# Adjustable hand pipette, 5 to 50 µL

**Who and why**
- Teaching, clinical and water laboratories measure small volumes hundreds of times a day. They need an affordable hand pipette with a settable volume.
- 50,000 a year. Works cost: €15 or less, without tips.

**Measuring**
- Set 5 to 50 µL in steps of 0.5 µL, read as figures. The setting must not drift in use.
- Error within ±1% at 50 µL and ±4% at 5 µL, by weighing water.
- No drip from a full tip in 20 s.
- After the measured volume, at least 12 µL of extra air clears the last drop.
- A service bench can recalibrate without opening the handle or changing the reading.

**Hand**
- Thumb force: up to 10 N to measure, with a clear step before the last drop, and up to 25 N at the end. Thumb travel: up to 13 mm.
- Setting torque: up to 40 N mm.
- Mass up to 90 g; length without tip up to 250 mm; grip section up to 35 × 26 mm.
- Must bear 35 N on the thumb button, 35 N when a tip is pushed on and 30 N on the tip release.

**Tip and vessel**
- Standard 200 µL disposable tip: 50 mm long, rim 6.8 mm, bore 5.2 mm at the mouth, narrowing 0.07 mm per mm. It seats 7 ± 0.5 mm deep.
- A tip fitted with 25 N comes off, untouched, at 25 N or less.
- Reaches the bottom of a tube 100 mm deep with a 12 mm bore.

**Cleaning**
- Outside wiped with 70% ethanol.
- Everything that enters the tube comes off and bears 121 °C for 20 minutes.

**Range colour**
- Blue marks this range, visible from above and from the side.

**Our works**
- Plastics moulder with a small turning shop. Single-colour presses, no paint line; assembly by hand at benches.

The designer's answer:

**1. What the brief fixes**

The standard tip has no plunger of its own, so a piston in the instrument must move air, and the air moves the liquid. The hardest point is 5 µL: ±4% is 0.2 µL. The load cases are 35 N down on the button, 35 N up on the nose and 30 N on the release.

**2. Piston and stroke**

- A 2.85 mm piston has an area of 6.38 mm². An 8 mm stroke sweeps 51 µL, and 5 µL takes 0.8 mm.
- A 4 mm piston would need only 4 mm of stroke, but 0.02 mm of error at a stop would be 0.25 µL, over the whole allowance at 5 µL. Here it is 0.13 µL.
- A 2 mm piston would need 16 mm, over the thumb's 13.
- The sweep is 2% more than the dial says, because about 680 µL of air stretches under the liquid's weight. The rest of that loss is about 0.3 µL at both ends of the range, so one calibration offset removes most of it.

**3. Setting by the button**

- The return spring lifts a nut against a web in the body: the upper stop. Turning the button screws the spindle through this nut, which a tongue keeps from turning. The button then stands higher or lower above a fixed first stop.
- A separate setting ring would need its own bearing and drive. The button is already on the spindle, which saves pieces.
- The thread is 5.8 mm with a lead of 1.6 mm, so one turn is 10 µL. End stops lie at 3 and 52 µL, so tolerances don't cut the range.

**4. Showing and holding the volume**

- A scale on the button's stem loses: 0.5 µL is 0.08 mm of height, too fine to read.
- One turn is 10 µL, so a units drum can sit directly on the spindle's hexagon. Once a turn, two carry teeth move an eight-tooth pinion by 90°, and it moves the 20-tooth tens drum by 36°. Between carries, the pinion's long teeth ride on a rim and lock the tens drum.
- A sprung boss drops into 20 notches, one per 0.5 µL.

**5. Two stops under one thumb**

- The button's shoulder lands on a stop sleeve, which a preloaded spring holds up against the calibration nut. Pushing harder moves the sleeve 3 mm, down to the web.
- The return spring (0.31 N/mm) gives 6.8 N at the first stop, plus about 1 N of seal drag. The blow-out spring (0.86 N/mm, squeezed 11.7 mm) then adds 10 N at once: the step.
- The calibration nut moves the first stop by ±0.75 mm from above, while the figures stay. A dry O-ring, squeezed 20%, brakes it.

**6. One body for the metering, a handle around it**

- Two handle halves screwed together would put a seam through the threads and stop faces. Instead, one inner body of PA6-GF30 holds both stops, the counter and the cylinder's thread. The ABS handle slides over it.
- An acetal key ties the two. Its tongue, 2.25 × 2.6 mm, carries 35 N at 6 MPa of shear; acetal bears about 50.
- The presses mould one colour, so the blue goes into whole pieces: hook cover, button cap, ejector pieces and the inner body, whose rim shows in the handle's mouth.

**7. Cylinder, seal and nose**

- Seated 7 mm deep with 0.04 mm of press, the nose is 5.2 − 0.49 + 0.04 = 4.75 mm at its end.
- A greased FKM O-ring, 2.8 × 1.5 mm, sits between the piston and a 5.5 mm gland: (1.5 − 1.325)/1.5 = 12% squeeze. The return spring presses a support onto it, so it can't shuttle.
- A second ring loses. One ring may drag about 2.5 N when dry; two would drag 5 N, against 4.3 N of spring at the top of a 50 µL stroke.
- The cone is PVDF, which bears 121 °C where ABS would soften. It unscrews with an 11 mm spanner, and the spring inside then stands free, so it loads nothing in the autoclave.

**8. Tip release**

- A third press on the button would add 8 mm to the thumb's 11. A separate pusher beside the body drives a sleeve around the cone instead.
- The sleeve moves 4 mm to the tip's rim and 4 mm beyond. The press is gone after 0.04/0.07 = 0.6 mm.
- With friction of 0.16, a tip fitted with 25 N needs 25 × 0.125/0.195 = 16 N, plus 3.5 N of spring.

**Making 50,000 a year**

- *Moulded (20 pieces):* the cost aim rules out machining anything that a mould can form.
  - Handle: a long core with 0.6° of draft, and a hook cored from above.
  - Inner body: side slides, and threaded cores that unscrew.
  - Button: split lengthwise, so its guide needs no draft.
  - Cone: no seam on the nose.
  - Number drums: marks moulded in, figures foiled on afterwards.
  - Piston flange: moulded over the piston.
- *Machined (2):* the spindle from 6 mm hexagon bar; the piston turned and ground centreless.
- *Coiled (3):* stainless 304 springs.
- *Bought:* both O-rings, a 1.5 × 18 mm pin for the pinion, and tips.

**Assembly**

1. Stack the counter on its base and pin, preset the drums, press on the click ring and push the unit into the body.
2. Insert the nut and screw the spindle in from below to its stop. The counter must read 52 ± 1; if not, enter the hexagon by another flat.
3. Add the blow-out spring, the stop sleeve and the calibration nut with its friction ring from above.
4. Lay in the window, slide on the handle, press in the key and cement the hook cover.
5. Support the spindle's foot, press on the button and snap on the cap.
6. Fill the cone with O-ring, support, spring and piston, and screw it in.
7. Add the ejector spring, pusher and sleeve.
8. Leak-test, then calibrate by weighing water.

**Check against the brief**

- *Range and steps:* met; 3 to 52 µL between stops, 20 clicks a turn.
- *Figures:* to be tested, once they are foiled on the drums. Half steps show only as marks between figures, and at 9.5, 19.5 and so on both drums stand half way. This stays open: the buyer must be asked, or the units drum needs 20 figures and a carry within one click.
- *Drift:* to be tested.
- *Error:* to be tested, including the nylon body's swelling in damp air. Each 0.1% over the 15 mm between the stops shifts the first stop by 0.1 µL, half the allowance at 5 µL; beyond that the body needs a plastic that takes up less water.
- *Drip:* to be tested. Cord tolerance lets the squeeze range from about 7 to 16%; if the low end leaks, the gland must narrow.
- *Extra air:* met; 19 µL, and 14 µL with calibration at its worst end, against 12.
- *Recalibration:* met, by a forked pin spanner that slips in under the button's cap.
- *Thumb force:* about 8 N and 21 N by calculation; seal drag to be tested.
- *Thumb travel:* met; 11.0 mm of 13 at 50 µL.
- *Setting torque:* about 20 N mm estimated; to be tested.
- *Mass:* met; 75 g of 90.
- *Length:* met; 225 mm of 250 with the button at its highest.
- *Grip:* met; 31 × 23 mm, within 35 × 26.
- *Loads:* to be tested; the key is worked above.
- *Tip seat:* 7 mm nominal; to be tested with tips.
- *Tip release:* 19.5 N estimated, 23 N with friction of 0.3; to be tested.
- *Tube:* met; no more than 10.3 mm across for 116 mm above the tip's end; the tube is 12 mm wide and 100 deep.
- *Ethanol:* to be tested.
- *121 °C:* tip, sleeve and cone come off; materials chosen for it; repeated cycles to be tested. The handle can't be autoclaved, and its mechanism stays closed, as the key isn't meant to come out.
- *Range colour:* met; cap and hook cover from above, ejector from the side.
- *Cost:* not costed; material, machine and bench time must be summed against €15 before release. Moulded pieces, only two machined ones and no screws serve it.

design.py (build123d, millimetres) builds the pieces and their assembly, and ends with product, the parts list, where each made piece names the folder of its shop programs. Its other words: bodies: what moves as one, the first standing still; joins: how the copies of a body hold; joints: a tree, each at 0 in the pose drawn; after: joints that move first; holds_by: the pair that keeps a setting, or hand, or load; loose: taken away before the rest moves; stops: copies that meet at the end of a range; couples: gears, screws, belts and cables; followers: pushed along until they touch; springs: their two ends; order: each copy with the way it comes from, and how far; show: about six seconds of the product at work; stands: false if it is held, hung or bolted down; prop: only held or worked on; pushed: stays until it is moved on; limbs: a latch, tab or flap that bends as part of its piece; yearly: how many are made in a year; spec: the ratings, loads, sizes and flows of such a product. Part 1 of 2:

FILE: design.py
"""Adjustable air-cushion micropipette, 5 to 50 µL, set to 24 µL, with a 200 µL tip."""
from functools import cache
from math import acos, atan2, cos, pi, radians, sin, sqrt, tan

from build123d import *


# Levels are measured up from the handle's mouth.
MOUTH = 131  # the mouth above the tip's orifice
DRAFT = 0.6
SLOPE = tan(radians(DRAFT))

# Metering: one turn delivers 10 µL. The piston sweeps 2% more, which the air cushion takes up
LEAD, PISTON_D, UL_A_TURN = 1.6, 2.85, 10
UL_MIN, UL_SET, UL_MAX, UL_CLICK, UL_OVER = 5, 24, 50, 0.5, 2  # the end stops lie UL_OVER outside the rated range
STROKE = UL_SET * LEAD / UL_A_TURN
RISE, SINK = (UL_MAX + UL_OVER - UL_SET) * LEAD / UL_A_TURN, (UL_SET - UL_MIN + UL_OVER) * LEAD / UL_A_TURN
BLOW_OUT, EJECT = 3, 8

# Handle
GRIP = (11.4, 8.6, 11, 40)  # section: radius at the hook, radius at the ejector, their distance, radius of the flanks
GRIP_TAPER, RIM_WALL = 0.2, 1.3
TOP, TOP_LEAN, TOP_EDGE, CEILING, NECK_HOLE = 116.6, 3, 2, 114, 12.8
SHOULDER, NOTCH_X, NOTCH_LEAN, NOTCH_WALL = 100.5, 11.5, 1.1, 2.3
HOOK = [((-8, 95), (2, 118), 9.4), ((-10.2, 99.5), (-3, 118.2), 9.5), ((-11.4, 103.5), (-8, 118.1), 9.2), ((-13.2, 106.6), (-12.5, 117.8), 8.8), ((-16, 108.4), (-16.5, 117.2), 8.5),
        ((-19, 109), (-20.5, 116.1), 8.2), ((-22, 108.6), (-24.2, 114.1), 7.9), ((-24.8, 107.2), (-27.4, 111.3), 7.6), ((-27.3, 105), (-29.8, 107.8), 7.2),
        ((-29.1, 102.4), (-31.2, 103.8), 6.6)]  # sections: a point (x, z) under the hook, one over it, half the width
COVER_X, COVER_Z, COVER_L, COVER_T = -17.8, 112, 16.8, 1.5
COVER_ENDS = ((5.8, 4.5), (6.8, 2.2))  # half width and corner radius, at the hook's end and at its root
COVER_SEAT = (-12.5, 88, 28)  # centre x, z and radius of the barrel that it lies on
COVER_LIP, COVER_SKIRT, COVER_PLAY = 0.8, 1.6, 0.08
GROOVES, GROOVE_0, GROOVE_PITCH, GROOVE_DEPTH, GROOVE_R, GROOVE_SHIFT = 13, 28.5, 5.5, 0.35, 2.5, 0.4
WINDOW_Z, WINDOW = 50, (6.4, 20.6)
KEY_Z, KEY, KEY_PLAY, KEY_GRIP = 26.3, (7.6, 2.6), 0.15, 0.06  # the key is a press fit in handle and body, so that they can't knock

# Inner body
SKIRT_FOOT, SKIRT_INSET, SKIRT_WALL, FLOOR, WALL = 0.3, RIM_WALL + 0.2, 0.9, 11, 1.6
CONE_THREAD, SOCKET_TOP, GUIDE_D = (12, 1), 22.8, 7.2
BAY_R, BAY, WEB, WEB_T = 7, (38, 62), 87, 2
SPRING_BORE, BODY_TOP, TOP_TUBE_D, CAL_THREAD = 13.8, 111, 17.4, (15, 0.75)
FIN_T, LEDGE, SPRING_ROD, GUIDE_W, KEY_W = 2.4, 80, 18, 4, 6
PANE, PANE_Y = (8.2, 26), -7.3

# Button
STEM_D, HEAD_D, CAP_D, CAP_Z, CAP_H, CAP_DOME, FLUTES = 9, 13.4, 16.2, 125.2, 6, 1, 16
HEAD_H, BLADE = 4.6, (1.2, 1.9)  # the head inside the cap; thickness and depth of the cap's driving blade
BEAD = (0.9, 2.1, 0.33)  # the cap's snap bead: foot, top, depth. Both flanks are ramps, so that it strips off its core

# Spindle, nut and first stop
HEX, HEX_PLAY, SPINDLE_D, POINT_R, POINT_SLOPE = 6, 0.06, 5.8, 1, 0.5
SPIGOT_D, SPIGOT_L, SPIGOT_GRIP, SPIGOT_CHAMFER = 3.6, 10, 0.06, 0.25  # knurled, and pressed into the button down to the floor of its hole
RELIEF = (3.7, 1.5 * LEAD)  # diameter, width
NUT_L, NUT_PLATE, SPINDLE_END = 2 * SPINDLE_D, 2, 16.2
HEX_TOP, BUTTON_FOOT, SPRING_SEAT = WEB - NUT_L - RISE, WEB + SINK, WEB + WEB_T
STOP_FOOT, STOP_FLANGE, STOP_RIM, STOP_TOP = SPRING_SEAT + BLOW_OUT, 1.5, 1.2, 102
BUTTON_SHOULDER = STOP_FOOT + STOP_FLANGE + STROKE
THREAD_END, THREAD_CHAMFER = BUTTON_FOOT - 0.3, (SPINDLE_D - SPIGOT_D) / 2
FOOT_D, CAL_PLAY = 6.8, 0.75
CAL_FOOT, CAL_TOP, CAL_BORE = STOP_TOP - CAL_PLAY - 0.25, 107, 15.2  # the body's thread, and the plain bore above it
FRICTION_RING, RING_GROOVE = (12.5, 1.5), (12.8, 2.1)  # bore and cord; diameter and width. Fitted dry and squeezed 20%, it brakes the calibration nut with about 110 N mm
RING_FOOT = CAL_TOP + CAL_PLAY

# Counter
MODULE, WHEEL_TEETH, PINION_TEETH, PRESSURE, BACKLASH = 0.6, 20, 8, 25, 0.12
WHEEL_TIP, PINION_TIP, DRUM_R, POST_D, HUB_D = 6.45, 2.9, 6.7, 9, 8.6
PINION_ANGLE, AXLE_D, AXLE_L, AXLE_HOLE = 36, 1.5, 18, 1.4  # the axle is pressed into six-sided holes, whose flats crush and grip it at any moulded size
PILLAR_AT, PILLAR_D = Vector(11, 5.5), 2.3
PINION_AT = Vector(MODULE * (WHEEL_TEETH + PINION_TEETH) / 2, 0).rotate(Axis.Z, PINION_ANGLE)
TENS_Z, UNITS_Z, DRUM_H, TICK, LAYER, BASE_PLATE = 47.2, 52.4, 4, 1, 1.05, 3
PINION_FOOT, END_PLAY = DRUM_H + 0.15, 0.25
CLICK_H, CLICK_T, CLICK_ROOT, CLICK_R, CLICK_DEPTH, CLICK_PRELOAD, CLICK_GAP, BOSS_LAND = 2.8, 1.6, -3.8, 6, 0.5, 0.3, 0.3, 0.2
CLICK_Z = UNITS_Z + 2 * LAYER + DRUM_H + CLICK_GAP

# Tip, cone and piston. The nose is the standard tip cone 200, the tip's mouth the standard tip 200.
TIP_L, TIP_MOUTH, NOSE_D, NOSE_TAPER, NOSE_L, NOSE_SEAT = 50, 5.2, 4.75, 0.07, 10, 7
NOSE = TIP_L - NOSE_SEAT - MOUTH
CONE_FLANGE, CONE_HEX, HEX_FOOT, CONE_TOP = FLOOR - 1.5, 11, -6.5, 21.5  # the hexagon stands out of the handle, for an 11 mm spanner
SEAT, GLAND_D, GLAND_FLOOR, O_RING = -7, 5.5, -10.5, (2.8, 1.5)  # one ring in silicone grease, squeezed 12%: it drags with about 1 N
PISTON_L, PISTON_CHAMFER, FLANGE_T, HUB_L, SUPPORT_T, SUPPORT_L = 33, (0.3, 0.6), 1.5, 5, 1.2, 8.5
SUPPORT_FUNNEL, CONE_FUNNEL = (4.7, 1.2), (10, 0.8)  # lead in the piston and its flange: diameter, depth
PISTON_GROOVE = (2.2, 1, 2)  # holds the flange: diameter, width, distance from the piston's top

# Ejector
SLEEVE_END, SLEEVE_NECK, SLEEVE_HEAD, SLEEVE_D, SLEEVE_WALL = -77, -14.5, -8.7, (8, 10.3), 1
HEAD = (7.5, 3.4, 8, 150)  # section of the sleeve's head, as GRIP
PAD, PAD_END, PAD_HALF, PAD_T = SHOULDER + EJECT, 26.4, 7.5, (6.2, 2.8)
PUSHER_X, PUSHER_BACK, CHANNEL, PUSHER_HALF = NOTCH_X + 0.2, 16.7, 2, 3.8
SHELL_LAP, SHELL_INSET = 4, RIM_WALL + SHOULDER * SLOPE + 0.2
SLEEVE_TOP, ARM_T, EJECTOR_SPRING_X = CONE_FLANGE - 0.2, 4, 13.6
FORK_ROOT, PRONG, BARB, LATCH_PLAY = 18.5, (2.5, 3.2), 0.55, 0.15  # the pusher's forked foot: a prong's width and its outer face

# Springs: wire, outside, active coils, free length, fitted length
RETURN_SPRING = (0.6, 8, 9, 38.5, SPINDLE_END - FLANGE_T - SEAT - SUPPORT_T)
BLOW_OUT_SPRING = (0.9, 13.3, 3.5, 23.5, STOP_TOP - STOP_RIM - SPRING_SEAT)
EJECTOR_SPRING = (0.4, 3.4, 30, 37, PAD - LEDGE)

UP = (Align.CENTER, Align.CENTER, Align.MIN)


def outline(*points, plane=Plane.XZ):
    """A face through the points: (radius, z) for a revolve."""
    return plane * Face(Wire.make_polygon(points))


def egg(section, inset=0, z=0):
    """Two circles on the x axis, joined by tangent arcs."""
    big, small, apart, flank = section
    x = ((flank - big) ** 2 - (flank - small) ** 2 + apart ** 2) / (2 * apart)
    centre, rear = Vector(x, -sqrt((flank - big) ** 2 - x * x)), Vector(apart, 0)
    a, b = (centre + (p - centre).normalized() * (flank - inset) for p in (Vector(), rear))
    mid = centre + ((a + b) / 2 - centre).normalized() * (flank - inset)
    a2, b2, mid2 = (Vector(p.X, -p.Y) for p in (a, b, mid))
    arcs = [(a, (inset - big, 0), a2), (a2, mid2, b2), (b2, (apart + small - inset, 0), b), (b, mid, a)]
    return Pos(0, 0, z) * Face(Wire([Edge.make_three_point_arc(*arc) for arc in arcs]))


def front(y, z):
    """A sketch plane that faces the back of the pipette."""
    return Plane((0, y, z), x_dir=(-1, 0, 0), z_dir=(0, 1, 0))


def handle_outside(z):
    return GRIP[0] - z * tan(radians(GRIP_TAPER))


def handle_inside(z):
    return GRIP[0] - RIM_WALL - z * SLOPE


def hook_section(under, over, half):
    """A full oval whose crowns lean from the parting plane, for draft."""
    under, over = (Vector(x, 0, z) for x, z in (under, over))
    mid, up = (under + over) / 2, (over - under) / 2
    quarter = [(0, 1), (0.42, 0.96), (0.78, 0.82), (0.96, 0.46)]
    side = [(u, -v) for u, v in quarter] + [(1, 0)] + quarter[::-1]
    return Wire([Edge.make_spline([mid + up * v + across * u for u, v in side], [across * 0.4 + up * 0.03, across * -0.4 + up * 0.03], parameters=list(range(9)), scale=False)
                 for across in (Vector(0, half, 0), Vector(0, -half, 0))])


@cache
def hook():
    with BuildPart() as horn:
        add(Solid.make_loft([hook_section(*row) for row in HOOK]))
        fillet(horn.faces().sort_by(Axis.X)[0].edges(), 0.5)
    return horn.part


def cover_seat(lift=0):
    """The barrel on which the hook cover lies."""
    x, z, r = COVER_SEAT
    return Solid.make_cylinder(r + lift, 40, Plane((x, -20, z), x_dir=(0, 0, -1), z_dir=(0, 1, 0)))


def cover_prism(inset, taper=0):
    """The hook cover's outline, drawn down through the hook. It widens toward the root, which is cored under it."""
    x, (narrow, wide) = COVER_L / 2 - inset, (half - inset for half, _ in COVER_ENDS)
    with BuildPart() as prism:
        with BuildSketch(Plane((COVER_X, 0, 120))) as plan:
            Polygon((-x, -narrow), (x, -wide), (x, wide), (-x, narrow), align=None)
            for end, (_, radius) in zip((0, -1), COVER_ENDS):
                fillet(plan.vertices().group_by(Axis.X)[end], radius - inset)
        extrude(amount=-18, taper=taper)
    return prism.part


@cache
def handle_room():
    with BuildPart() as room:
        extrude(egg(GRIP, RIM_WALL), CEILING, taper=DRAFT)
        x = NOTCH_X - NOTCH_WALL
        extrude(outline((x, SHOULDER), (30, SHOULDER), (30, 120), (x - 0.25, 120)), 20, both=True, mode=Mode.SUBTRACT)
    return room.part


@cache
def handle_top_cuts():
    """Sloping top, ejector notch, neck hole, and the hook's seat and coring."""
    top = lambda x: TOP - x * tan(radians(TOP_LEAN))
    with BuildPart() as cuts:
        add(cover_prism(COVER_LIP + 0.1, 1) & (Pos(0.8, 0, 2) * hook()))  # coring
        add(cover_prism(COVER_LIP) - cover_seat(-COVER_SKIRT - 0.2))
        add(cover_prism(-0.1) - cover_seat())
        with BuildSketch(Plane.XZ) as above:
            edge = NOTCH_X - NOTCH_LEAN
            Polygon((-60, top(-60)), (edge, top(edge)), (NOTCH_X, SHOULDER), (50, SHOULDER), (50, 140), (-60, 140), align=None)
            fillet(above.vertices().sort_by_distance((edge, TOP))[0], TOP_EDGE)
        extrude(amount=40, both=True)
        with Locations((0, 0, CEILING)):
            Cylinder(NECK_HOLE / 2, 10, align=UP)
    return cuts.part


def make_handle():
    with BuildPart() as handle:
        extrude(egg(GRIP), TOP + 2, taper=GRIP_TAPER)
        split(bisect_by=Plane((0, 0, TOP + 0.03), z_dir=(tan(radians(TOP_LEAN)), 0, 1)), keep=Keep.BOTTOM)
        fillet(handle.faces().sort_by(Axis.Z)[-1].edges(), TOP_EDGE)
        with BuildSketch(Plane.YZ.offset(GROOVE_SHIFT)):  # grip grooves, running out on the flanks
            levels = (GROOVE_0 + i * GROOVE_PITCH for i in range(GROOVES))
            with Locations([(handle_outside(z) - GROOVE_DEPTH + GROOVE_SHIFT + GROOVE_R, z) for z in levels]):
                Circle(GROOVE_R)
        revolve(axis=Axis((GROOVE_SHIFT, 0, 0), (0, 0, 1)), revolution_arc=180, mode=Mode.SUBTRACT)
        add(hook())
        add(handle_top_cuts(), mode=Mode.SUBTRACT)
        add(handle_room(), mode=Mode.SUBTRACT)
        with BuildSketch(front(-12, WINDOW_Z)):
            RectangleRounded(WINDOW[0] + 1.6, WINDOW[1] + 1.6, 1.3)
        extrude(amount=3.6, taper=15, mode=Mode.SUBTRACT)
        with BuildSketch(front(-12, KEY_Z)):
            RectangleRounded(KEY[0] - KEY_GRIP, KEY[1] - KEY_GRIP, 0.8 - KEY_GRIP / 2)
        extrude(amount=4, mode=Mode.SUBTRACT)
    return handle.part


def make_hook_cover():
    with BuildPart() as plate:
        add(cover_prism(0) & cover_seat(COVER_T))
        fillet(plate.faces().sort_by(Axis.Z)[-1].edges(), 0.7)
        add(cover_seat(), mode=Mode.SUBTRACT)
        skirt = cover_prism(COVER_LIP + COVER_PLAY) - cover_prism(COVER_LIP + 1.1)  # locates it for cementing
        add((skirt & cover_seat(0.3)) - cover_seat(-COVER_SKIRT))
    with BuildPart() as cover, Locations((-COVER_X, 0, -COVER_Z)):
        add(plate.part)
    return cover.part


def make_lock_key():
    outer, half, prong, barb, h = handle_outside(KEY_Z), (KEY_W - KEY_PLAY) / 2, 0.9, 0.42, KEY[1] / 2
    catch = KEY_PLAY - sqrt(BAY_R ** 2 - (half + barb) ** 2)
    with BuildPart() as key:
        with BuildSketch(front(-12, 0)):
            RectangleRounded(*KEY, 0.8)
        extrude(amount=4)
        Cylinder(outer, 4, mode=Mode.INTERSECT)
        Cylinder(handle_inside(KEY_Z) - 0.05, 4, mode=Mode.SUBTRACT)
        with BuildSketch():  # two barbed prongs
            Polygon((half - prong, -10), (half, -10), (half, catch), (half + barb, catch), (half + barb, catch + 0.3), (half - 0.1, catch + 2), (half - prong, catch + 2), align=None)
            mirror(about=Plane.YZ)
        extrude(amount=h - KEY_PLAY, both=True)
        tongue = outline((-10, -h), (-BAY_R, -h), (catch, 0.3 - h), (catch, h - 0.3), (-BAY_R, h), (-10, h), plane=Plane.YZ)  # wedges in the body's slot and carries the load
        extrude(tongue, half - 2 * prong, both=True)
    return key.part


def make_window():
    with BuildPart() as pane:
        with BuildSketch(front(PANE_Y, 0)):
            RectangleRounded(*PANE, 0.8)
        extrude(amount=-3)
        Cylinder(handle_inside(WINDOW_Z + PANE[1] / 2) - 0.15, 30, mode=Mode.INTERSECT)
    return pane.part


@cache
def body_top_room():
    # A ramp leads the stop sleeve's rim into the spring's bore, and a chamfer the friction ring into its own
    r, spring, plain, ramp = CAL_THREAD[0] / 2, SPRING_BORE / 2, CAL_BORE / 2, CAL_FOOT - 3
    with BuildPart() as room:
        revolve(outline((0, WEB + 0.2), (GUIDE_D / 2, WEB + 0.2), (GUIDE_D / 2, SPRING_SEAT), (spring, SPRING_SEAT), (spring + (ramp - SPRING_SEAT) * SLOPE, ramp),
                        (r, CAL_FOOT), (r, CAL_TOP), (plain, CAL_TOP), (plain, BODY_TOP - 0.7), (plain + 0.35, BODY_TOP), (0, BODY_TOP)))
    return room.part


@cache
def body_foot_room():
    r = CONE_THREAD[0] / 2
    with BuildPart() as room:
        extrude(egg(GRIP, SKIRT_INSET + SKIRT_WALL, SKIRT_FOOT), FLOOR - SKIRT_FOOT, taper=DRAFT)
        revolve(outline((0, FLOOR), (r, FLOOR), (r, CONE_TOP + 0.5), (r - 0.8, SOCKET_TOP), (GUIDE_D / 2, SOCKET_TOP), (GUIDE_D / 2, SOCKET_TOP + WALL), (0, SOCKET_TOP + WALL)))
        with BuildSketch(Plane.XY.offset(FLOOR)):  # the pusher's guide
            add(egg(GRIP, RIM_WALL + 1.35))
            with Locations((NOTCH_X, 0)):
                Rectangle(10, 2 * PUSHER_HALF + 0.3, align=(Align.MIN, Align.CENTER), mode=Mode.INTERSECT)
        extrude(amount=WALL + 0.3)
    return room.part


@cache
def body_bays():
    """Three bays, open to the back, for key, counter and nut."""
    with BuildPart() as bays:
        for lo, hi in ((SOCKET_TOP + WALL, BAY[0] - WALL), BAY, (BAY[1] + WALL, WEB + 0.3)):
            lean = 19 * SLOPE
            extrude(outline((-BAY_R, lo), (12, lo - lean), (12, hi + lean), (-BAY_R, hi), plane=Plane.YZ), 12, both=True)
        with BuildSketch():
            Circle(BAY_R)
            Polygon((-BAY_R, 0), (BAY_R, 0), (BAY_R + 0.05, FIN_T / 2), (12, FIN_T / 2), (12, 12), (-12, 12), (-12, FIN_T / 2), (-BAY_R - 0.05, FIN_T / 2), align=None)
        extrude(amount=BODY_TOP, mode=Mode.INTERSECT)
        with BuildSketch(Plane.XY.offset(BAY[0] - 3)):  # the spindle passes the shelves
            Circle(GUIDE_D / 2 + 0.2)
            Polygon((-GUIDE_D / 2 - 0.2, 0), (GUIDE_D / 2 + 0.2, 0), (4.1, 12), (-4.1, 12), align=None)
        extrude(amount=BAY[1] - BAY[0] + 6)
        with Locations((-4.8, -2, WEB), (4.8, -2, WEB)):  # two square lands are the upper stop
            Box(1.4, 10, 1, align=UP, mode=Mode.SUBTRACT)
    return bays.part


def make_inner_body():
    # A skirt that fills the handle's mouth
    outer = lambda z: handle_inside(z) - 0.1
    with BuildPart() as body:
        extrude(egg(GRIP, SKIRT_INSET, SKIRT_FOOT), FLOOR + WALL, taper=DRAFT)
        roof = FLOOR + WALL
        extrude(outline((-12, 0), (12, 0), (12, roof - 0.2), (0, roof), (-12, roof - 0.2), plane=Plane.YZ), 20, both=True, mode=Mode.INTERSECT)
        revolve(outline((0, FLOOR), (8.2, FLOOR), (8.2, SOCKET_TOP - 1.5), (outer(SOCKET_TOP), SOCKET_TOP), (outer(WEB), WEB + 1.5), (TOP_TUBE_D / 2, WEB + 3), (TOP_TUBE_D / 2, BODY_TOP), (0, BODY_TOP)))
        extrude(outline((7, FLOOR), (NOTCH_X - 0.1, FLOOR), (NOTCH_X - 0.1, SHOULDER - 1), (7, SHOULDER - 1)), FIN_T / 2, both=True)  # fin
        extrude(outline((8, LEDGE - 6), (11.4, LEDGE - 6), (15.3, LEDGE - 2), (15.3, LEDGE), (8, LEDGE)), CHANNEL - 0.25, both=True)  # the ejector spring's ledge
        with Locations((EJECTOR_SPRING_X, 0, LEDGE)):  # a rod keeps the spring straight
            Cone(1.15, 1, SPRING_ROD, align=UP)
        with Locations((EJECTOR_SPRING_X, 0, LEDGE + SPRING_ROD)):
            Cone(1, 0.6, 1, align=UP)
        add([body_bays(), body_top_room(), body_foot_room()], mode=Mode.SUBTRACT)
        for z, w, h in ((KEY_Z, KEY_W, KEY[1] - KEY_GRIP), (WINDOW_Z, WINDOW[0], BAY[1] - BAY[0] + 0.5), (WEB - 7.1, GUIDE_W, 14)):  # key, window, the nut's guide
            with BuildSketch(front(-12, z)):
                Rectangle(w, h)
            extrude(amount=6.5, mode=Mode.SUBTRACT)
        with BuildSketch(front(PANE_Y, WINDOW_Z)):
            RectangleRounded(PANE[0] + 0.2, PANE[1] + 0.2, 0.9)
        extrude(amount=-4, mode=Mode.SUBTRACT)
    return body.part


def make_spindle():
    # From the foot: hexagon, metering thread, knurled spigot
    shoulder, end, top = HEX_TOP - SPINDLE_END, THREAD_END - SPINDLE_END, BUTTON_FOOT + SPIGOT_L - SPINDLE_END
    r, neck, spigot = SPINDLE_D / 2, RELIEF[0] / 2, SPIGOT_D / 2
    with BuildPart() as spindle:
        with BuildSketch():
            RegularPolygon(HEX / 2, 6, major_radius=False)
        extrude(amount=top)
        revolve(outline((0, 0), (POINT_R, 0), (4, (4 - POINT_R) * POINT_SLOPE), (4, shoulder), (neck, shoulder), (neck, shoulder + RELIEF[1]), (r, shoulder + RELIEF[1]),
                        (r, end - THREAD_CHAMFER), (spigot, end), (spigot, top - 2 * SPIGOT_CHAMFER), (spigot - SPIGOT_CHAMFER, top), (0, top)), mode=Mode.INTERSECT)
    return spindle.part


def make_travelling_nut():
    # A hub under a stop plate, whose tongue runs in the body's guide
    with BuildPart() as nut:
        revolve(outline((SPINDLE_D / 2, 0), (5.2, 0), (5.3, NUT_L - NUT_PLATE), (BAY_R - 0.15, NUT_L - NUT_PLATE), (BAY_R - 0.15, NUT_L), (SPINDLE_D / 2, NUT_L)))
        with Locations((0, -7.3, NUT_L - NUT_PLATE)):
            Box(GUIDE_W - 0.1, 3, 1.6, align=UP)
    return nut.part


def make_stop_sleeve():
    # The first stop
    h, bore, rim = STOP_TOP - STOP_FOOT, STEM_D / 2 + 0.15, SPRING_BORE / 2 - 0.05
    with BuildPart() as sleeve:
        revolve(outline((GUIDE_D / 2, 0), (bore + 0.85, 0), (bore + 1, h - STOP_RIM), (rim - 0.2, h - STOP_RIM), (rim, h - STOP_RIM + 0.4), (rim, h),
                        (bore + 0.45, h), (bore + 0.15, h - 0.6), (bore, STOP_FLANGE), (GUIDE_D / 2, STOP_FLANGE)))
    return sleeve.part


def make_calibration_nut():
    # From the foot: thread, the friction ring's groove, flange, and a neck with notches for the spanner, which stands in the handle's top
    r, bore, neck, root = CAL_THREAD[0] / 2, STEM_D / 2 + 0.1, NECK_HOLE / 2 - 0.15, RING_GROOVE[0] / 2
    groove, lo, hi, h = (z - STOP_TOP for z in (RING_FOOT, BODY_TOP + CAL_PLAY, CEILING - CAL_PLAY, TOP - 0.4))
    with BuildPart() as nut:
        revolve(outline((bore + h * SLOPE, 0), (r, 0), (r, groove), (root, groove), (root, groove + RING_GROOVE[1]), (r, groove + RING_GROOVE[1]),
                        (r, lo), (8.5, lo), (8.5, hi), (neck, hi), (neck, h), (bore, h)))
        with Locations((0, 0, h - 1.5)), PolarLocations(5.5, 4):
            Box(3, 1.6, 2, align=UP, mode=Mode.SUBTRACT)
    return nut.part


@cache
def button_room():
    # The spigot's hole, whose floor sets the button's height, and the coring above it
    top, bore, well = CAP_Z + HEAD_H - BUTTON_FOOT, (SPIGOT_D - SPIGOT_GRIP) / 2, SPIGOT_L + 2
    with BuildPart() as room:
        revolve(outline((0, 0), (bore + 0.25, 0), (bore, 0.5), (bore, SPIGOT_L), (0, SPIGOT_L)))
        revolve(outline((0, well), (2.2, well), (2.7, well + 0.5), (3, top - 4.8), (4.5, top - 3.3), (4.6, top), (0, top)))
    return room.part


def make_button():
    shoulder, head = BUTTON_SHOULDER - BUTTON_FOOT, CAP_Z - BUTTON_FOOT
    r, big, top = STEM_D / 2, HEAD_D / 2, head + HEAD_H
    lo, hi = head + BEAD[0], head + BEAD[1]  # the groove for the cap's bead
    with BuildPart() as button:
        revolve(outline((0, 0), (FOOT_D / 2 - 0.2, 0), (FOOT_D / 2, 0.4), (FOOT_D / 2, shoulder), (r, shoulder), (r, head - 1.4), (big - 0.5, head - 0.4), (big, head - 0.2), (big, lo),
                        (big - 0.4, lo + 0.3), (big - 0.4, hi - 0.4), (big, hi), (big, top - 1), (big - 0.4, top), (0, top)))
        add(button_room(), mode=Mode.SUBTRACT)
        with Locations((0, 0, top - BLADE[1] - 0.2)):  # the cap's blade drives in this slot
            Box(BLADE[0] + 0.15, 20, CAP_H, align=UP, mode=Mode.SUBTRACT)
    return button.part


def make_button_cap():
    r, bore, top = CAP_D / 2, HEAD_D / 2 + 0.02, HEAD_H
    with BuildPart() as cap:
        with BuildSketch(Plane.XZ):
            with BuildLine():
                Polyline((0, top + 0.8), (4.2, top + 0.4), (4.6, top), (bore - 0.05, top), (bore, BEAD[1]), (bore - BEAD[2], BEAD[1] - BEAD[2]), (bore - BEAD[2], BEAD[0] + 0.55), (bore, BEAD[0]), (bore, 0), (r, 0), (r - 0.1, CAP_H - 0.8))
                TangentArc((r - 0.1, CAP_H - 0.8), (r - 1.1, CAP_H + 0.2), tangent=(-0.02, 1))
                TangentArc((0, CAP_H + CAP_DOME), (r - 1.1, CAP_H + 0.2), tangent=(1, 0))
                Line((0, CAP_H + CAP_DOME), (0, top + 0.8))
            make_face()
        revolve()
        with Locations((0, 0, 1.5)), PolarLocations(r + 0.6, FLUTES):
            Cone(0.8, 1.25, CAP_H, align=UP, mode=Mode.SUBTRACT)
        with BuildSketch():  # the bead is open under the blade's ends
            Circle(bore)
            Rectangle(BLADE[0] + 1, CAP_D, mode=Mode.INTERSECT)
        extrude(amount=BEAD[1], mode=Mode.SUBTRACT)
        with Locations((0, 0, top - BLADE[1])):  # driving blade
            Box(BLADE[0], 2 * bore + 0.2, BLADE[1] + 1, align=UP)
    return cap.part


def tooth(teeth, tip):
    """One stub involute tooth on the x axis, drawn in to its wheel's hub."""
    pitch = MODULE * teeth / 2
    base, root = pitch * cos(radians(PRESSURE)), pitch - 1.1 * MODULE
    involute = lambda r: tan(a := acos(min(base / r, 1))) - a
    angle = lambda r: pi / (2 * teeth) - BACKLASH / (4 * pitch) + involute(pitch) - involute(r)
    flanks = [[Vector(r * cos(angle(r)), s * r * sin(angle(r))) for r in (root - 0.2, base, (base + tip) / 2, tip)] for s in (-1, 1)]
    edges = [e for f in flanks for e in (Edge.make_line(*f[:2]), Edge.make_three_point_arc(*f[1:]))]
    return Face(Wire([*edges, *(Edge.make_line(flanks[0][i], flanks[1][i]) for i in (0, -1))]))


def root_radius(teeth):
    return MODULE * (teeth / 2 - 1.1)


def ticks(z, count, length):
    """Engraved marks on a drum's lower edge, clear of the figures."""
    return [Rot(0, 0, 360 * i / count) * Pos(0, -DRUM_R - 0.1, z) * Solid.make_cylinder(0.3, length) for i in range(count)]


def make_units_wheel():
    pitch, drum = 360 / WHEEL_TEETH, 2 * LAYER
    carry = PINION_ANGLE - (9.5 - UL_SET % 10) * 36  # the gap passes the pinion between 9 and 0
    pair = [Rot(0, 0, carry + s * pitch / 2) * tooth(WHEEL_TEETH, WHEEL_TIP) for s in (-1, 1)]
    with BuildPart() as wheel:
        with BuildSketch(Plane.XY.offset(LAYER)):  # locking rim
            Circle(WHEEL_TIP)
            Polygon((0, 0), *(Vector(8, 0).rotate(Axis.Z, carry + s * pitch / 2) for s in (-1, 1)), align=None, mode=Mode.SUBTRACT)
        extrude(amount=LAYER)
        with BuildSketch():  # carry teeth
            Circle(root_radius(WHEEL_TEETH))
            add(pair)
        extrude(amount=drum)
        revolve(outline((0, drum), (DRUM_R, drum), (DRUM_R, drum + DRUM_H), (5.35, drum + DRUM_H), (5.3, drum + 1.2), (HUB_D / 2, drum + 1.2), (HUB_D / 2, drum + DRUM_H + 2), (0, drum + DRUM_H + 2)))
        add(ticks(drum, 10, TICK), mode=Mode.SUBTRACT)
        add(ticks(drum, 20, TICK / 2), mode=Mode.SUBTRACT)  # half marks
        with BuildSketch():
            RegularPolygon((HEX + HEX_PLAY) / 2, 6, major_radius=False)
        extrude(amount=10, mode=Mode.SUBTRACT)
        Cone(GUIDE_D / 2, HEX / 2, 0.6, align=UP, mode=Mode.SUBTRACT)  # leads the hexagon in
        floor = drum + DRUM_H - CLICK_DEPTH - BOSS_LAND / 2 - 0.02
        with Locations((0, 0, floor + sqrt(0.5) * 1.2)), PolarLocations(CLICK_R, round(UL_A_TURN / UL_CLICK)):  # V notches of the click
            Box(2, 1.2, 1.2, rotation=(45, 0, 0), mode=Mode.SUBTRACT)
    return wheel.part


def make_tens_wheel():
    with BuildPart() as wheel:
        Cylinder(DRUM_R, DRUM_H, align=UP)
        add(ticks(0, 10, TICK), mode=Mode.SUBTRACT)
        with BuildSketch(Plane.XY.offset(DRUM_H)):
            Circle(root_radius(WHEEL_TEETH))
            with PolarLocations(0, WHEEL_TEETH, PINION_ANGLE + 180 / WHEEL_TEETH):
                add(tooth(WHEEL_TEETH, WHEEL_TIP + 0.05))
        extrude(amount=LAYER)
        Hole(POST_D / 2 + 0.06)
    return wheel.part


def make_carry_pinion():
    # Every second tooth is long, and rides on the units wheel's rim
    foot, h, bore = PINION_FOOT, CLICK_Z - TENS_Z - END_PLAY, AXLE_D / 2 + 0.04
    with BuildPart() as pinion:
        Cylinder(1.55, h, align=UP)
        for count, start, top in ((PINION_TEETH, 0, LAYER), (PINION_TEETH // 2, 360 / PINION_TEETH, 2 * LAYER)):
            with BuildSketch(Plane.XY.offset(foot)):
                Circle(root_radius(PINION_TEETH))
                with PolarLocations(0, count, PINION_ANGLE + start):
                    add(tooth(PINION_TEETH, PINION_TIP))
            extrude(amount=UNITS_Z + top - END_PLAY - TENS_Z - foot)
        revolve(outline((0, 0), (bore + foot * SLOPE, 0), (bore, foot), (bore + (h - foot) * SLOPE, h), (0, h)), mode=Mode.SUBTRACT)
    return pinion.part


def counter_plate(radius):
    """Outline of base and click ring: a lug wedges in the body's window, an ear holds the axle and reaches on to the pillar."""
    lug = WINDOW[0] / 2 + 0.02
    with BuildSketch() as plate:
        Circle(radius)
        Polygon((-lug, -5), (-lug, -6.85), (0.15 - lug, -7.15), (lug - 0.15, -7.15), (lug, -6.85), (lug, -5), align=None)
        with Locations(PINION_AT * 0.85):
            SlotCenterToCenter(PINION_AT.length * 0.3, 4, rotation=PINION_ANGLE)
        SlotCenterPoint((PINION_AT + PILLAR_AT) / 2, PILLAR_AT, PILLAR_D + 0.1)
        with Locations(PINION_AT):
            RegularPolygon(AXLE_HOLE / 2, 6, major_radius=False, mode=Mode.SUBTRACT)
    return plate.sketch


def make_counter_base():
    # A blank drum under the figures
    h, bore = TENS_Z - BAY[0], GUIDE_D / 2
    with BuildPart() as base:
        extrude(Pos(0, 0, h - BASE_PLATE) * counter_plate(BAY_R - 0.02), BASE_PLATE)
        revolve(outline((0, -0.5), (BAY_R - 0.25, -0.5), (BAY_R - 0.15, h - BASE_PLATE), (POST_D / 2, h), (POST_D / 2, UNITS_Z - BAY[0]), (0, UNITS_Z - BAY[0])))
        revolve(outline((0, -0.5), (5.2, -0.5), (5.1, h - 1.8), (bore, h - 1.8), (bore, 20), (0, 20)), mode=Mode.SUBTRACT)
        split(bisect_by=Plane((0, -BAY_R, 0), z_dir=(0, SLOPE, 1)))  # follows the floor's draft
        with Locations(PILLAR_AT + (0, 0, h)):
            Cone(PILLAR_D / 2, PILLAR_D / 2 - 0.15, CLICK_Z - TENS_Z, align=UP)
    return base.part


def make_click_ring():
    # A split ring, pressed onto the axle down to the pillar. Its free arm presses a boss into the notches with 0.6 N, and with 1.6 N between them
    # It is drawn as moulded, with the boss its preload deep into the notch
    land, drop = BOSS_LAND / 2, CLICK_GAP + CLICK_DEPTH + CLICK_PRELOAD
    with BuildPart() as ring:
        extrude(counter_plate(BAY_R - 0.15), CLICK_H)
        Hole(HUB_D / 2 + 0.15)
        with BuildSketch():  # frees the arm
            with Locations((-0.3, 0.2)):
                Circle(HUB_D / 2 + 0.25)
            with Locations((1.6, 0)):
                Rectangle(1.4, 10, align=Align.MIN)
        extrude(amount=CLICK_H, mode=Mode.SUBTRACT)
        thinning = outline((CLICK_ROOT - 2, CLICK_H), (CLICK_ROOT, CLICK_T), (8, CLICK_T), (8, CLICK_H), plane=Plane.YZ.offset(-8))  # runs out in a ramp at the root
        extrude(thinning, 10, dir=(1, 0, 0), mode=Mode.SUBTRACT)
        extrude(outline((-land, -drop), (land, -drop), (land + drop, 0), (-land - drop, 0), plane=Plane.XZ.offset(-CLICK_R)), 0.55, both=True)  # boss
    return ring.part


@cache
def cone_bore():
    # Air channel, cylinder, gland with its lead-in, and spring chamber
    step, floor, top, gland = SEAT - 0.5 - NOSE, GLAND_FLOOR - NOSE, CONE_TOP - NOSE, GLAND_D / 2
    with BuildPart() as bore:
        revolve(outline((0, 0), (1, 0), (1.75, floor), (gland, floor), (gland, step - 1.1), (gland + 0.45, step - 0.3), (4.25, step), (4.55, top - CONE_FUNNEL[1]), (CONE_FUNNEL[0] / 2, top), (0, top)))
    return bore.part


def make_tip_cone():
    flange, floor, top, r = CONE_FLANGE - NOSE, FLOOR - NOSE, CONE_TOP - NOSE, CONE_THREAD[0] / 2
    with BuildPart() as cone:
        revolve(outline((0, 0), (NOSE_D / 2, 0), ((NOSE_D + NOSE_TAPER * NOSE_L) / 2, NOSE_L), (3.9, SLEEVE_NECK + 0.4 - NOSE), (5.25, SEAT - 2.5 - NOSE), (5.5, flange),
                        (7.8, flange), (7.8, floor), (r, floor), (r, top - 0.5), (r - 0.5, top), (0, top)))
        chamfer(cone.edges().sort_by(Axis.Z)[0], 0.4)  # finds the tip's mouth
        with BuildSketch(Plane.XY.offset(flange)):
            RegularPolygon(CONE_HEX / 2 + CONE_FLANGE * SLOPE, 6, major_radius=False)
        extrude(amount=HEX_FOOT - CONE_FLANGE, taper=DRAFT)
        add(cone_bore(), mode=Mode.SUBTRACT)
    return cone.part


def make_piston():
    # A ground pin, with a lead-in for the seal and a groove for the flange
    (d, width, below), (depth, length), r = PISTON_GROOVE, PISTON_CHAMFER, PISTON_D / 2
    with BuildPart() as piston:
        revolve(outline((0, 0), (r - depth, 0), (r, length), (r, PISTON_L - length), (r - depth, PISTON_L), (0, PISTON_L)))
        with BuildSketch(Plane.XY.offset(PISTON_L - below)):
            Circle(PISTON_D)
            Circle(d / 2, mode=Mode.SUBTRACT)
        extrude(amount=-width, mode=Mode.SUBTRACT)
    return piston.part


def make_piston_flange():
    # Moulded on the piston, and the return spring's upper seat
    piston = Pos(0, 0, HUB_L - PISTON_L) * make_piston()
    with BuildPart() as flange:
        revolve(outline((0, 0), (3, 0), (3.2, HUB_L), (4.2, HUB_L), (4.2, HUB_L + FLANGE_T), (0, HUB_L + FLANGE_T)))
        add(piston, mode=Mode.SUBTRACT)
    return flange.part


def make_seal_support():
    # Guides the piston, also while the spring stands free. The return spring presses its nose on the O-ring, which so can't shuttle, whatever its cord
    bore, nose, spigot = PISTON_D / 2 + 0.1, GLAND_FLOOR + O_RING[1] - SEAT, GLAND_D / 2 - 0.06
    throat = SUPPORT_L - SUPPORT_FUNNEL[1]
    with BuildPart() as support:
        revolve(outline((bore, nose), (bore + 0.7, nose), (spigot, nose + 0.7), (spigot, 0), (4.18, 0), (4.18, SUPPORT_T), (3.2, SUPPORT_T), (2.8, SUPPORT_L),
                        (SUPPORT_FUNNEL[0] / 2, SUPPORT_L), (bore + (throat - nose) * SLOPE, throat)))
    return support.part


def torus(bore, cord):
    # An O-ring, drawn at its free size
    with BuildPart() as ring:
        Torus((bore + cord) / 2, cord / 2)
    return ring.part


def make_o_ring():
    return torus(*O_RING)


def make_friction_ring():
    return torus(*FRICTION_RING)


def make_axle():
    # The carry pinion's axle, an ISO 2338 pin
    with BuildPart() as axle:
        Cylinder(AXLE_D / 2, AXLE_L, align=UP)
    return axle.part


def coil(wire, outer, coils, free, fitted):
    with BuildPart() as spring:
        Cylinder(outer / 2, fitted, align=UP)
        Hole(outer / 2 - wire)
    return spring.part


def make_return_spring():
    return coil(*RETURN_SPRING)


def make_blow_out_spring():
    return coil(*BLOW_OUT_SPRING)


def make_ejector_spring():
    return coil(*EJECTOR_SPRING)


@cache
def pusher_room():
    # The hollow of the shell, the spring's channel, the slot that parts the foot into two sprung legs, and the pad's coring
    x = PUSHER_X
    with BuildPart() as room:
        with BuildSketch(Plane.XY.offset(SHOULDER - SHELL_LAP)):
            add(egg(GRIP, SHELL_INSET + 1.5))
            Polygon((x, -PUSHER_HALF), (20, 0.12 - PUSHER_HALF), (20, PUSHER_HALF - 0.12), (x, PUSHER_HALF), align=None, mode=Mode.SUBTRACT)
        extrude(amount=SHELL_LAP + EJECT)
        split(bisect_by=Plane.YZ.offset(x))
        extrude(outline((x, -CHANNEL), (15.5, 0.05 - CHANNEL), (15.5, CHANNEL - 0.05), (x, CHANNEL), plane=Plane.XY.offset(SLEEVE_TOP)), PAD - SLEEVE_TOP)
        with BuildSketch(Plane.YZ.offset(15.5)), Locations((0, SLEEVE_TOP)):
            SlotOverall(2 * (FORK_ROOT - SLEEVE_TOP), 2 * CHANNEL - 0.1, rotation=90)
        extrude(amount=2)
        extrude(outline((x, PAD + 1.4), (x + 9.5, PAD + 1.5), (x + 9.5, PAD + 2.6), (x, PAD + PAD_T[0] - 1.5)), 5, both=True)
    return room.part


def make_ejector_pusher():
    x, y, latch, stop = PUSHER_X, PRONG[1], SLEEVE_TOP - ARM_T - LATCH_PLAY, PUSHER_HALF + BARB
    with BuildPart() as pusher:
        with BuildSketch(Plane.XY.offset(PAD)):  # thumb pad
            add(Pos(x - 3, 0) * egg((PAD_HALF + 0.2, 6.9, PAD_END - x + 3 - 6.9, 300)))
        extrude(amount=10)
        extrude(outline((0, PAD - x * SLOPE), (30, PAD + (30 - x) * SLOPE), (30, PAD + PAD_T[1] - 0.8), (x, PAD + PAD_T[0]), (0, PAD + PAD_T[0] + 2.6)), 10, both=True, mode=Mode.INTERSECT)
        split(bisect_by=Plane.YZ.offset(x))
        fillet([e for e in pusher.edges() if e.center().X > x + 0.1 and abs(e.tangent_at(0.5).Z) < 0.5], 1.1)
        extrude(egg(GRIP, SHELL_INSET, SHOULDER - SHELL_LAP), SHELL_LAP + EJECT + 1.5)  # the shell that fills the handle's notch
        split(bisect_by=Plane.YZ.offset(x))
        with BuildSketch(Plane.XY.offset(SLEEVE_TOP)):  # shank
            Polygon((x, 0), (PUSHER_BACK, 0), (PUSHER_BACK, 1.6), (PUSHER_BACK - 1.6, PUSHER_HALF - 0.05), (x, PUSHER_HALF), align=None)
            mirror(about=Plane.XZ)
        extrude(amount=SHOULDER - SLEEVE_TOP)
        add(pusher_room(), mode=Mode.SUBTRACT)
        # Square barbs. The lower ones latch the sleeve, which pushes on with 3 N and drops off when they are pinched with 2 N. The upper ones stop the pusher under the body's floor
        with BuildSketch(Plane.YZ.offset(x)):
            Polygon((CHANNEL, latch - 2.5), (y - 0.25, latch - 2.5), (y + BARB, latch - 0.65), (y + BARB, latch), (y, latch), (y, SLEEVE_TOP),
                    (PUSHER_HALF, SLEEVE_TOP), (stop, FLOOR - 0.3), (stop, FLOOR), (CHANNEL, FLOOR), align=None)
            mirror(about=Plane.YZ)
        extrude(amount=PRONG[0])
    return pusher.part


@cache
def sleeve_stock(inset):
    """Tube, shoulder and head of the ejector sleeve, less a wall."""
    neck, steep = SLEEVE_D[1] / 2 - inset, inset * 0.4
    with BuildPart() as stock:
        revolve(outline((0, SLEEVE_END), (SLEEVE_D[0] / 2 - inset, SLEEVE_END), (neck, SLEEVE_NECK + steep), (0, SLEEVE_NECK + steep)))
        head = egg(HEAD, inset, SLEEVE_HEAD + steep)
        turns = [atan2(v.Y, v.X) for v in (e.position_at(t) for e in head.edges() for t in (0, 0.5, 1))]
        ring = [Vector(neck * cos(t), neck * sin(t), SLEEVE_NECK + steep) for t in turns]
        loft([Face(Wire([Edge.make_three_point_arc(*ring[i:i + 3]) for i in (0, 3, 6, 9)])), head], ruled=True)
        loft([head, egg(HEAD, inset - 0.2, SLEEVE_TOP)], ruled=True)
    return stock.part


def make_ejector_sleeve():
    with BuildPart() as sleeve:
        add(sleeve_stock(0))
        fillet(sleeve.edges().sort_by(Axis.Z)[0], 0.4)
        with BuildSketch(Plane.XY.offset(SLEEVE_TOP)):  # the arm that the pusher latches into
            with Locations((9, 0)):
                SlotCenterToCenter(4.2, 11.2)
            with Locations((PUSHER_X + PRONG[0] / 2, 0)):
                Rectangle(PRONG[0] + 0.2, 2 * PRONG[1] + 0.06, mode=Mode.SUBTRACT)
        extrude(amount=-ARM_T, taper=DRAFT)
        add(sleeve_stock(SLEEVE_WALL), mode=Mode.SUBTRACT)
    return sleeve.part


def make_tip():
    # The shoulder under its rim hangs in the standard tip hole 200
    bore = [(0.25, 0), (0.9, 9), (1.75, 33), ((TIP_MOUTH - NOSE_TAPER * NOSE_L) / 2, TIP_L - NOSE_L), (TIP_MOUTH / 2, TIP_L)]
    with BuildPart() as tip:
        revolve(outline(*bore, (3.4, TIP_L), (3.4, TIP_L - 0.8), (3.2, TIP_L - 0.8), (3.2, TIP_L - 3), (2.85, TIP_L - 3), (2.5, 33), (2.17, 32.5), (1.32, 9), (0.65, 0)))
    return tip.part


def at(level, x=0, y=0):
    return [x, y, MOUTH + level]

if __name__ == "__main__":
    assembly = Compound(children=[
        Pos(*at(0)) * make_handle(),  # Handle-1
        Pos(*at(COVER_Z, COVER_X)) * make_hook_cover(),  # Hook cover-1
        Pos(*at(KEY_Z)) * make_lock_key(),  # Lock key-1
        Pos(*at(WINDOW_Z)) * make_window(),  # Window-1
        Pos(*at(0)) * make_inner_body(),  # Inner body-1
        Pos(*at(SPINDLE_END)) * make_spindle(),  # Spindle-1
        Pos(*at(WEB - NUT_L)) * make_travelling_nut(),  # Travelling nut-1
        Pos(*at(STOP_FOOT)) * make_stop_sleeve(),  # Stop sleeve-1
        Pos(*at(SPRING_SEAT)) * make_blow_out_spring(),  # Blow-out spring-1
        Pos(*at(STOP_TOP)) * make_calibration_nut(),  # Calibration nut-1
        Pos(*at(RING_FOOT + RING_GROOVE[1] / 2)) * make_friction_ring(),  # Friction ring-1
        Pos(*at(BUTTON_FOOT)) * make_button(),  # Button-1
        Pos(*at(CAP_Z)) * make_button_cap(),  # Button cap-1
        Pos(*at(BAY[0])) * make_counter_base(),  # Counter base-1
        Pos(*at(TENS_Z)) * make_tens_wheel(),  # Tens wheel-1
        Pos(*at(UNITS_Z)) * make_units_wheel(),  # Units wheel-1
        Pos(*at(TENS_Z, PINION_AT.X, PINION_AT.Y)) * make_carry_pinion(),  # Carry pinion-1
        Pos(*at(CLICK_Z + CLICK_H - AXLE_L, PINION_AT.X, PINION_AT.Y)) * make_axle(),  # Pinion axle-1
        Pos(*at(CLICK_Z)) * make_click_ring(),  # Click ring-1
        Pos(*at(NOSE)) * make_tip_cone(),  # Tip cone-1
        Pos(*at(GLAND_FLOOR + O_RING[1] / 2)) * make_o_ring(),  # O-ring-1
        Pos(*at(SEAT)) * make_seal_support(),  # Seal support-1
        Pos(*at(SEAT + SUPPORT_T)) * make_return_spring(),  # Return spring-1
        Pos(*at(SPINDLE_END - FLANGE_T - PISTON_L)) * make_piston(),  # Piston-1
        Pos(*at(SPINDLE_END - FLANGE_T - HUB_L)) * make_piston_flange(),  # Piston flange-1
        Pos(*at(LEDGE, EJECTOR_SPRING_X)) * make_ejector_spring(),  # Ejector spring-1
        Pos(*at(0)) * make_ejector_pusher(),  # Ejector pusher-1
        Pos(*at(0)) * make_ejector_sleeve(),  # Ejector sleeve-1
        make_tip(),  # Tip-1
    ])

Z, DOWN = [0, 0, 1], [0, 0, -1]
BLUE, WHITE, BLACK = "#6f9cb3 plastic", "#f2f3f5 plastic", "black plastic"
TURN = 360 / LEAD  # degrees for a mm of stroke
FULL, FIRST = {"volume": RISE * TURN}, STROKE + RISE
TIP_GAP, THUMB = MOUTH + SLEEVE_END - TIP_L, [0, 0, MOUTH + CAP_Z + CAP_H + CAP_DOME]
SEAL = ["O-ring-1", "Piston-1"]


def made(name, material, finish, **more):
    return {name: {"folder": name.lower().replace(" ", "_").replace("-", "_"), "material": material, "finish": finish, **more}}


def thread(male, size, start, end):
    return {"male": male, "d": size[0], "pitch": size[1], "from": [0, 0, start], "to": [0, 0, end]}


THREADS = {
    "Inner body": [thread(False, CONE_THREAD, FLOOR, CONE_TOP + 0.5), thread(False, CAL_THREAD, CAL_TOP, CAL_FOOT)],
    "Tip cone": [thread(True, CONE_THREAD, CONE_TOP - NOSE, FLOOR - NOSE)],
    "Calibration nut": [thread(True, CAL_THREAD, 0, RING_FOOT - STOP_TOP)],
    "Travelling nut": [thread(False, (SPINDLE_D, LEAD), 0, NUT_L)],
    "Spindle": [thread(True, (SPINDLE_D, LEAD), THREAD_END - SPINDLE_END, HEX_TOP + RELIEF[1] - SPINDLE_END)],
}

product = {
    "name": "Adjustable micropipette, 5 to 50 µL",
    "yearly": 50000,
    "pieces": {
        **made("Handle", "ABS", WHITE),
        **made("Hook cover", "ABS", BLUE),
        **made("Lock key", "acetal (POM)", BLACK),
        **made("Window", "PC", "clear"),
        **made("Inner body", "PA6-GF30", BLUE, threads=THREADS["Inner body"]),
        **made("Spindle", "stainless steel 303", "stainless steel", threads=THREADS["Spindle"]),
        **made("Travelling nut", "acetal (POM)", WHITE, threads=THREADS["Travelling nut"]),
        **made("Stop sleeve", "acetal (POM)", WHITE),
        **made("Blow-out spring", "stainless steel 304", "stainless steel"),
        **made("Calibration nut", "PA6", WHITE, threads=THREADS["Calibration nut"]),
        "Friction ring": {"bought": "ORING {}x{}".format(*FRICTION_RING), "material": "rubber NBR", "finish": "black rubber"},
        **made("Button", "acetal (POM)", WHITE),
        **made("Button cap", "PP", BLUE),
        **made("Counter base", "PA6", BLACK),
        **made("Tens wheel", "acetal (POM)", BLACK),
        **made("Units wheel", "acetal (POM)", BLACK),
        **made("Carry pinion", "PA6", BLACK),
        "Pinion axle": {"bought": f"ISO2338 {AXLE_D}x{AXLE_L}", "material": "stainless steel", "finish": "stainless steel"},
        **made("Click ring", "acetal (POM)", BLACK, flexible=True),
        **made("Tip cone", "PVDF", BLACK, threads=THREADS["Tip cone"]),
        "O-ring": {"bought": "ORING {}x{}".format(*O_RING), "material": "rubber FKM", "finish": "black rubber"},  # silicone grease on it, on the metering thread and on the click
        **made("Seal support", "PP", WHITE),
        **made("Return spring", "stainless steel 304", "stainless steel"),
        **made("Piston", "stainless steel 316", "stainless steel"),
        **made("Piston flange", "PVDF", WHITE),
        **made("Ejector spring", "stainless steel 304", "stainless steel"),
        **made("Ejector pusher", "acetal (POM)", BLUE),
        **made("Ejector sleeve", "PP", BLUE),
        "Tip": {"bought": "pipette tip 200 µL", "material": "PP medical", "finish": "clear", "grams": 0.25, "prop": True},
    },
    "bodies": {
        "frame": ["Handle-1", "Inner body-1"],
        "nut": ["Travelling nut-1"],
        "spindle": ["Spindle-1", "Button-1", "Button cap-1"],
        "piston": ["Piston-1", "Piston flange-1"],
        "calibrator": ["Calibration nut-1", "Friction ring-1"],
        "first stop": ["Stop sleeve-1"],
        "units wheel": ["Units wheel-1"],
        "pinion": ["Carry pinion-1"],
        "tens wheel": ["Tens wheel-1"],
        "ejector": ["Ejector pusher-1", "Ejector sleeve-1"],
        "tip": ["Tip-1"],
    },
    "joins": [
        ["Hook cover-1", "Handle-1", "glue"],  # solvent cement
        ["Lock key-1", "Inner body-1", "snap"],
        ["Lock key-1", "Handle-1", "press"],
        ["Pinion axle-1", "Counter base-1", "press"],
        ["Pinion axle-1", "Click ring-1", "press"],
        ["Spindle-1", "Button-1", "press"],
        ["Button cap-1", "Button-1", "snap"],
        ["Piston flange-1", "Piston-1", "overmould"],
        ["Ejector sleeve-1", "Ejector pusher-1", "snap"],
        ["Ejector pusher-1", "Inner body-1", "snap"],
    ],
    "joints": [
        # The return spring holds the plunger on its upper stop, through this pair. Its travel is that of the highest setting, and less at others
        {"name": "plunger", "type": "slide", "on": "frame", "moves": "nut", "at": at(WEB), "axis": DOWN, "range": [0, FIRST + BLOW_OUT], "after": FULL,
         "holds_by": ["Piston flange-1", "Spindle-1"]},
        {"name": "volume", "type": "screw", "on": "nut", "moves": "spindle", "at": at(WEB), "axis": Z, "pitch": LEAD, "range": [-SINK * TURN, FULL["volume"]],
         "holds_by": ["click", "Units wheel-1"]},
        {"name": "stroke", "type": "slide", "on": "frame", "moves": "piston", "at": at(SEAT), "axis": DOWN, "range": [-RISE, STROKE + BLOW_OUT]},
        {"name": "calibration", "type": "screw", "on": "frame", "moves": "calibrator", "at": at(BODY_TOP), "axis": Z, "pitch": CAL_THREAD[1], "range": [-360, 360],
         "holds_by": ["Friction ring-1", "Inner body-1"]},
        # The second stop is on the body, so calibrating changes this travel by up to CAL_PLAY either way
        {"name": "blow-out", "type": "slide", "on": "calibrator", "moves": "first stop", "at": at(STOP_TOP), "axis": DOWN, "range": [0, BLOW_OUT]},
        {"name": "units", "type": "hinge", "on": "frame", "moves": "units wheel", "at": at(UNITS_Z), "axis": Z},
        {"name": "carry", "type": "hinge", "on": "frame", "moves": "pinion", "at": at(UNITS_Z, PINION_AT.X, PINION_AT.Y), "axis": Z},
        {"name": "tens", "type": "hinge", "on": "frame", "moves": "tens wheel", "at": at(TENS_Z), "axis": Z},
        {"name": "eject", "type": "slide", "on": "frame", "moves": "ejector", "at": at(FLOOR, EJECTOR_SPRING_X), "axis": DOWN, "range": [0, EJECT]},
        # The tip sticks on its taper until the sleeve's end meets its rim and pushes it off
        {"name": "tip", "type": "slide", "on": "frame", "moves": "tip", "at": at(NOSE), "axis": DOWN, "range": [0, 20], "loose": True, "holds_by": ["Tip-1", "Tip cone-1"]},
    ],
    "stops": [
        {"joint": "plunger", "at": 0, "between": ["Travelling nut-1", "Inner body-1"]},
        {"joint": "plunger", "at": FIRST + BLOW_OUT, "between": ["Button-1", "Stop sleeve-1"]},
        {"joint": "blow-out", "at": 0, "between": ["Stop sleeve-1", "Calibration nut-1"]},
        {"joint": "blow-out", "at": BLOW_OUT, "between": ["Stop sleeve-1", "Inner body-1"]},
        {"joint": "volume", "at": -SINK * TURN, "between": ["Button-1", "Travelling nut-1"]},
        {"joint": "volume", "at": FULL["volume"], "between": ["Spindle-1", "Travelling nut-1"]},
        {"joint": "calibration", "at": -360, "between": ["Calibration nut-1", "Inner body-1"]},
        {"joint": "calibration", "at": 360, "between": ["Calibration nut-1", "Handle-1"]},
        {"joint": "eject", "at": 0, "between": ["Ejector pusher-1", "Inner body-1"]},
        {"joint": "eject", "at": EJECT, "between": ["Ejector pusher-1", "Handle-1"]},
    ],
    "couples": [
        {"follows": "units", "drive": "volume", "ratio": 1, "between": ["Units wheel-1", "Spindle-1"]},
        {"follows": "tens", "drive": "carry", "ratio": -PINION_TEETH / WHEEL_TEETH, "between": ["Tens wheel-1", "Carry pinion-1"]},
    ],
    "limbs": [{"name": "click", "of": "Click ring-1", "box": [[-8, CLICK_ROOT, -1.5], [2, 8, CLICK_T + 0.1]], "at": at(CLICK_Z + CLICK_T / 2, -4.3, CLICK_ROOT), "axis": [1, 0, 0], "range": [0, 5.5]}],
    "followers": [
        {"joint": "stroke", "between": ["Piston flange-1", "Spindle-1"], "toward": -1},
        {"joint": "blow-out", "between": ["Stop sleeve-1", "Button-1"], "toward": -1},
        {"joint": "carry", "between": ["Carry pinion-1", "Units wheel-1"], "pushed": True},
        {"joint": "click", "between": ["click", "Units wheel-1"], "toward": -1},
        {"joint": "tip", "between": ["Tip-1", "Ejector sleeve-1"], "pushed": True},
    ],
    "springs": [
        {"copy": "Return spring-1", "from": ["frame", at(SEAT + SUPPORT_T)], "to": ["piston", at(SPINDLE_END - FLANGE_T)]},
        {"copy": "Blow-out spring-1", "from": ["frame", at(SPRING_SEAT)], "to": ["first stop", at(STOP_TOP - STOP_RIM)]},
        {"copy": "Ejector spring-1", "from": ["frame", at(LEDGE, EJECTOR_SPRING_X)], "to": ["ejector", at(PAD, EJECTOR_SPRING_X)]},
    ],
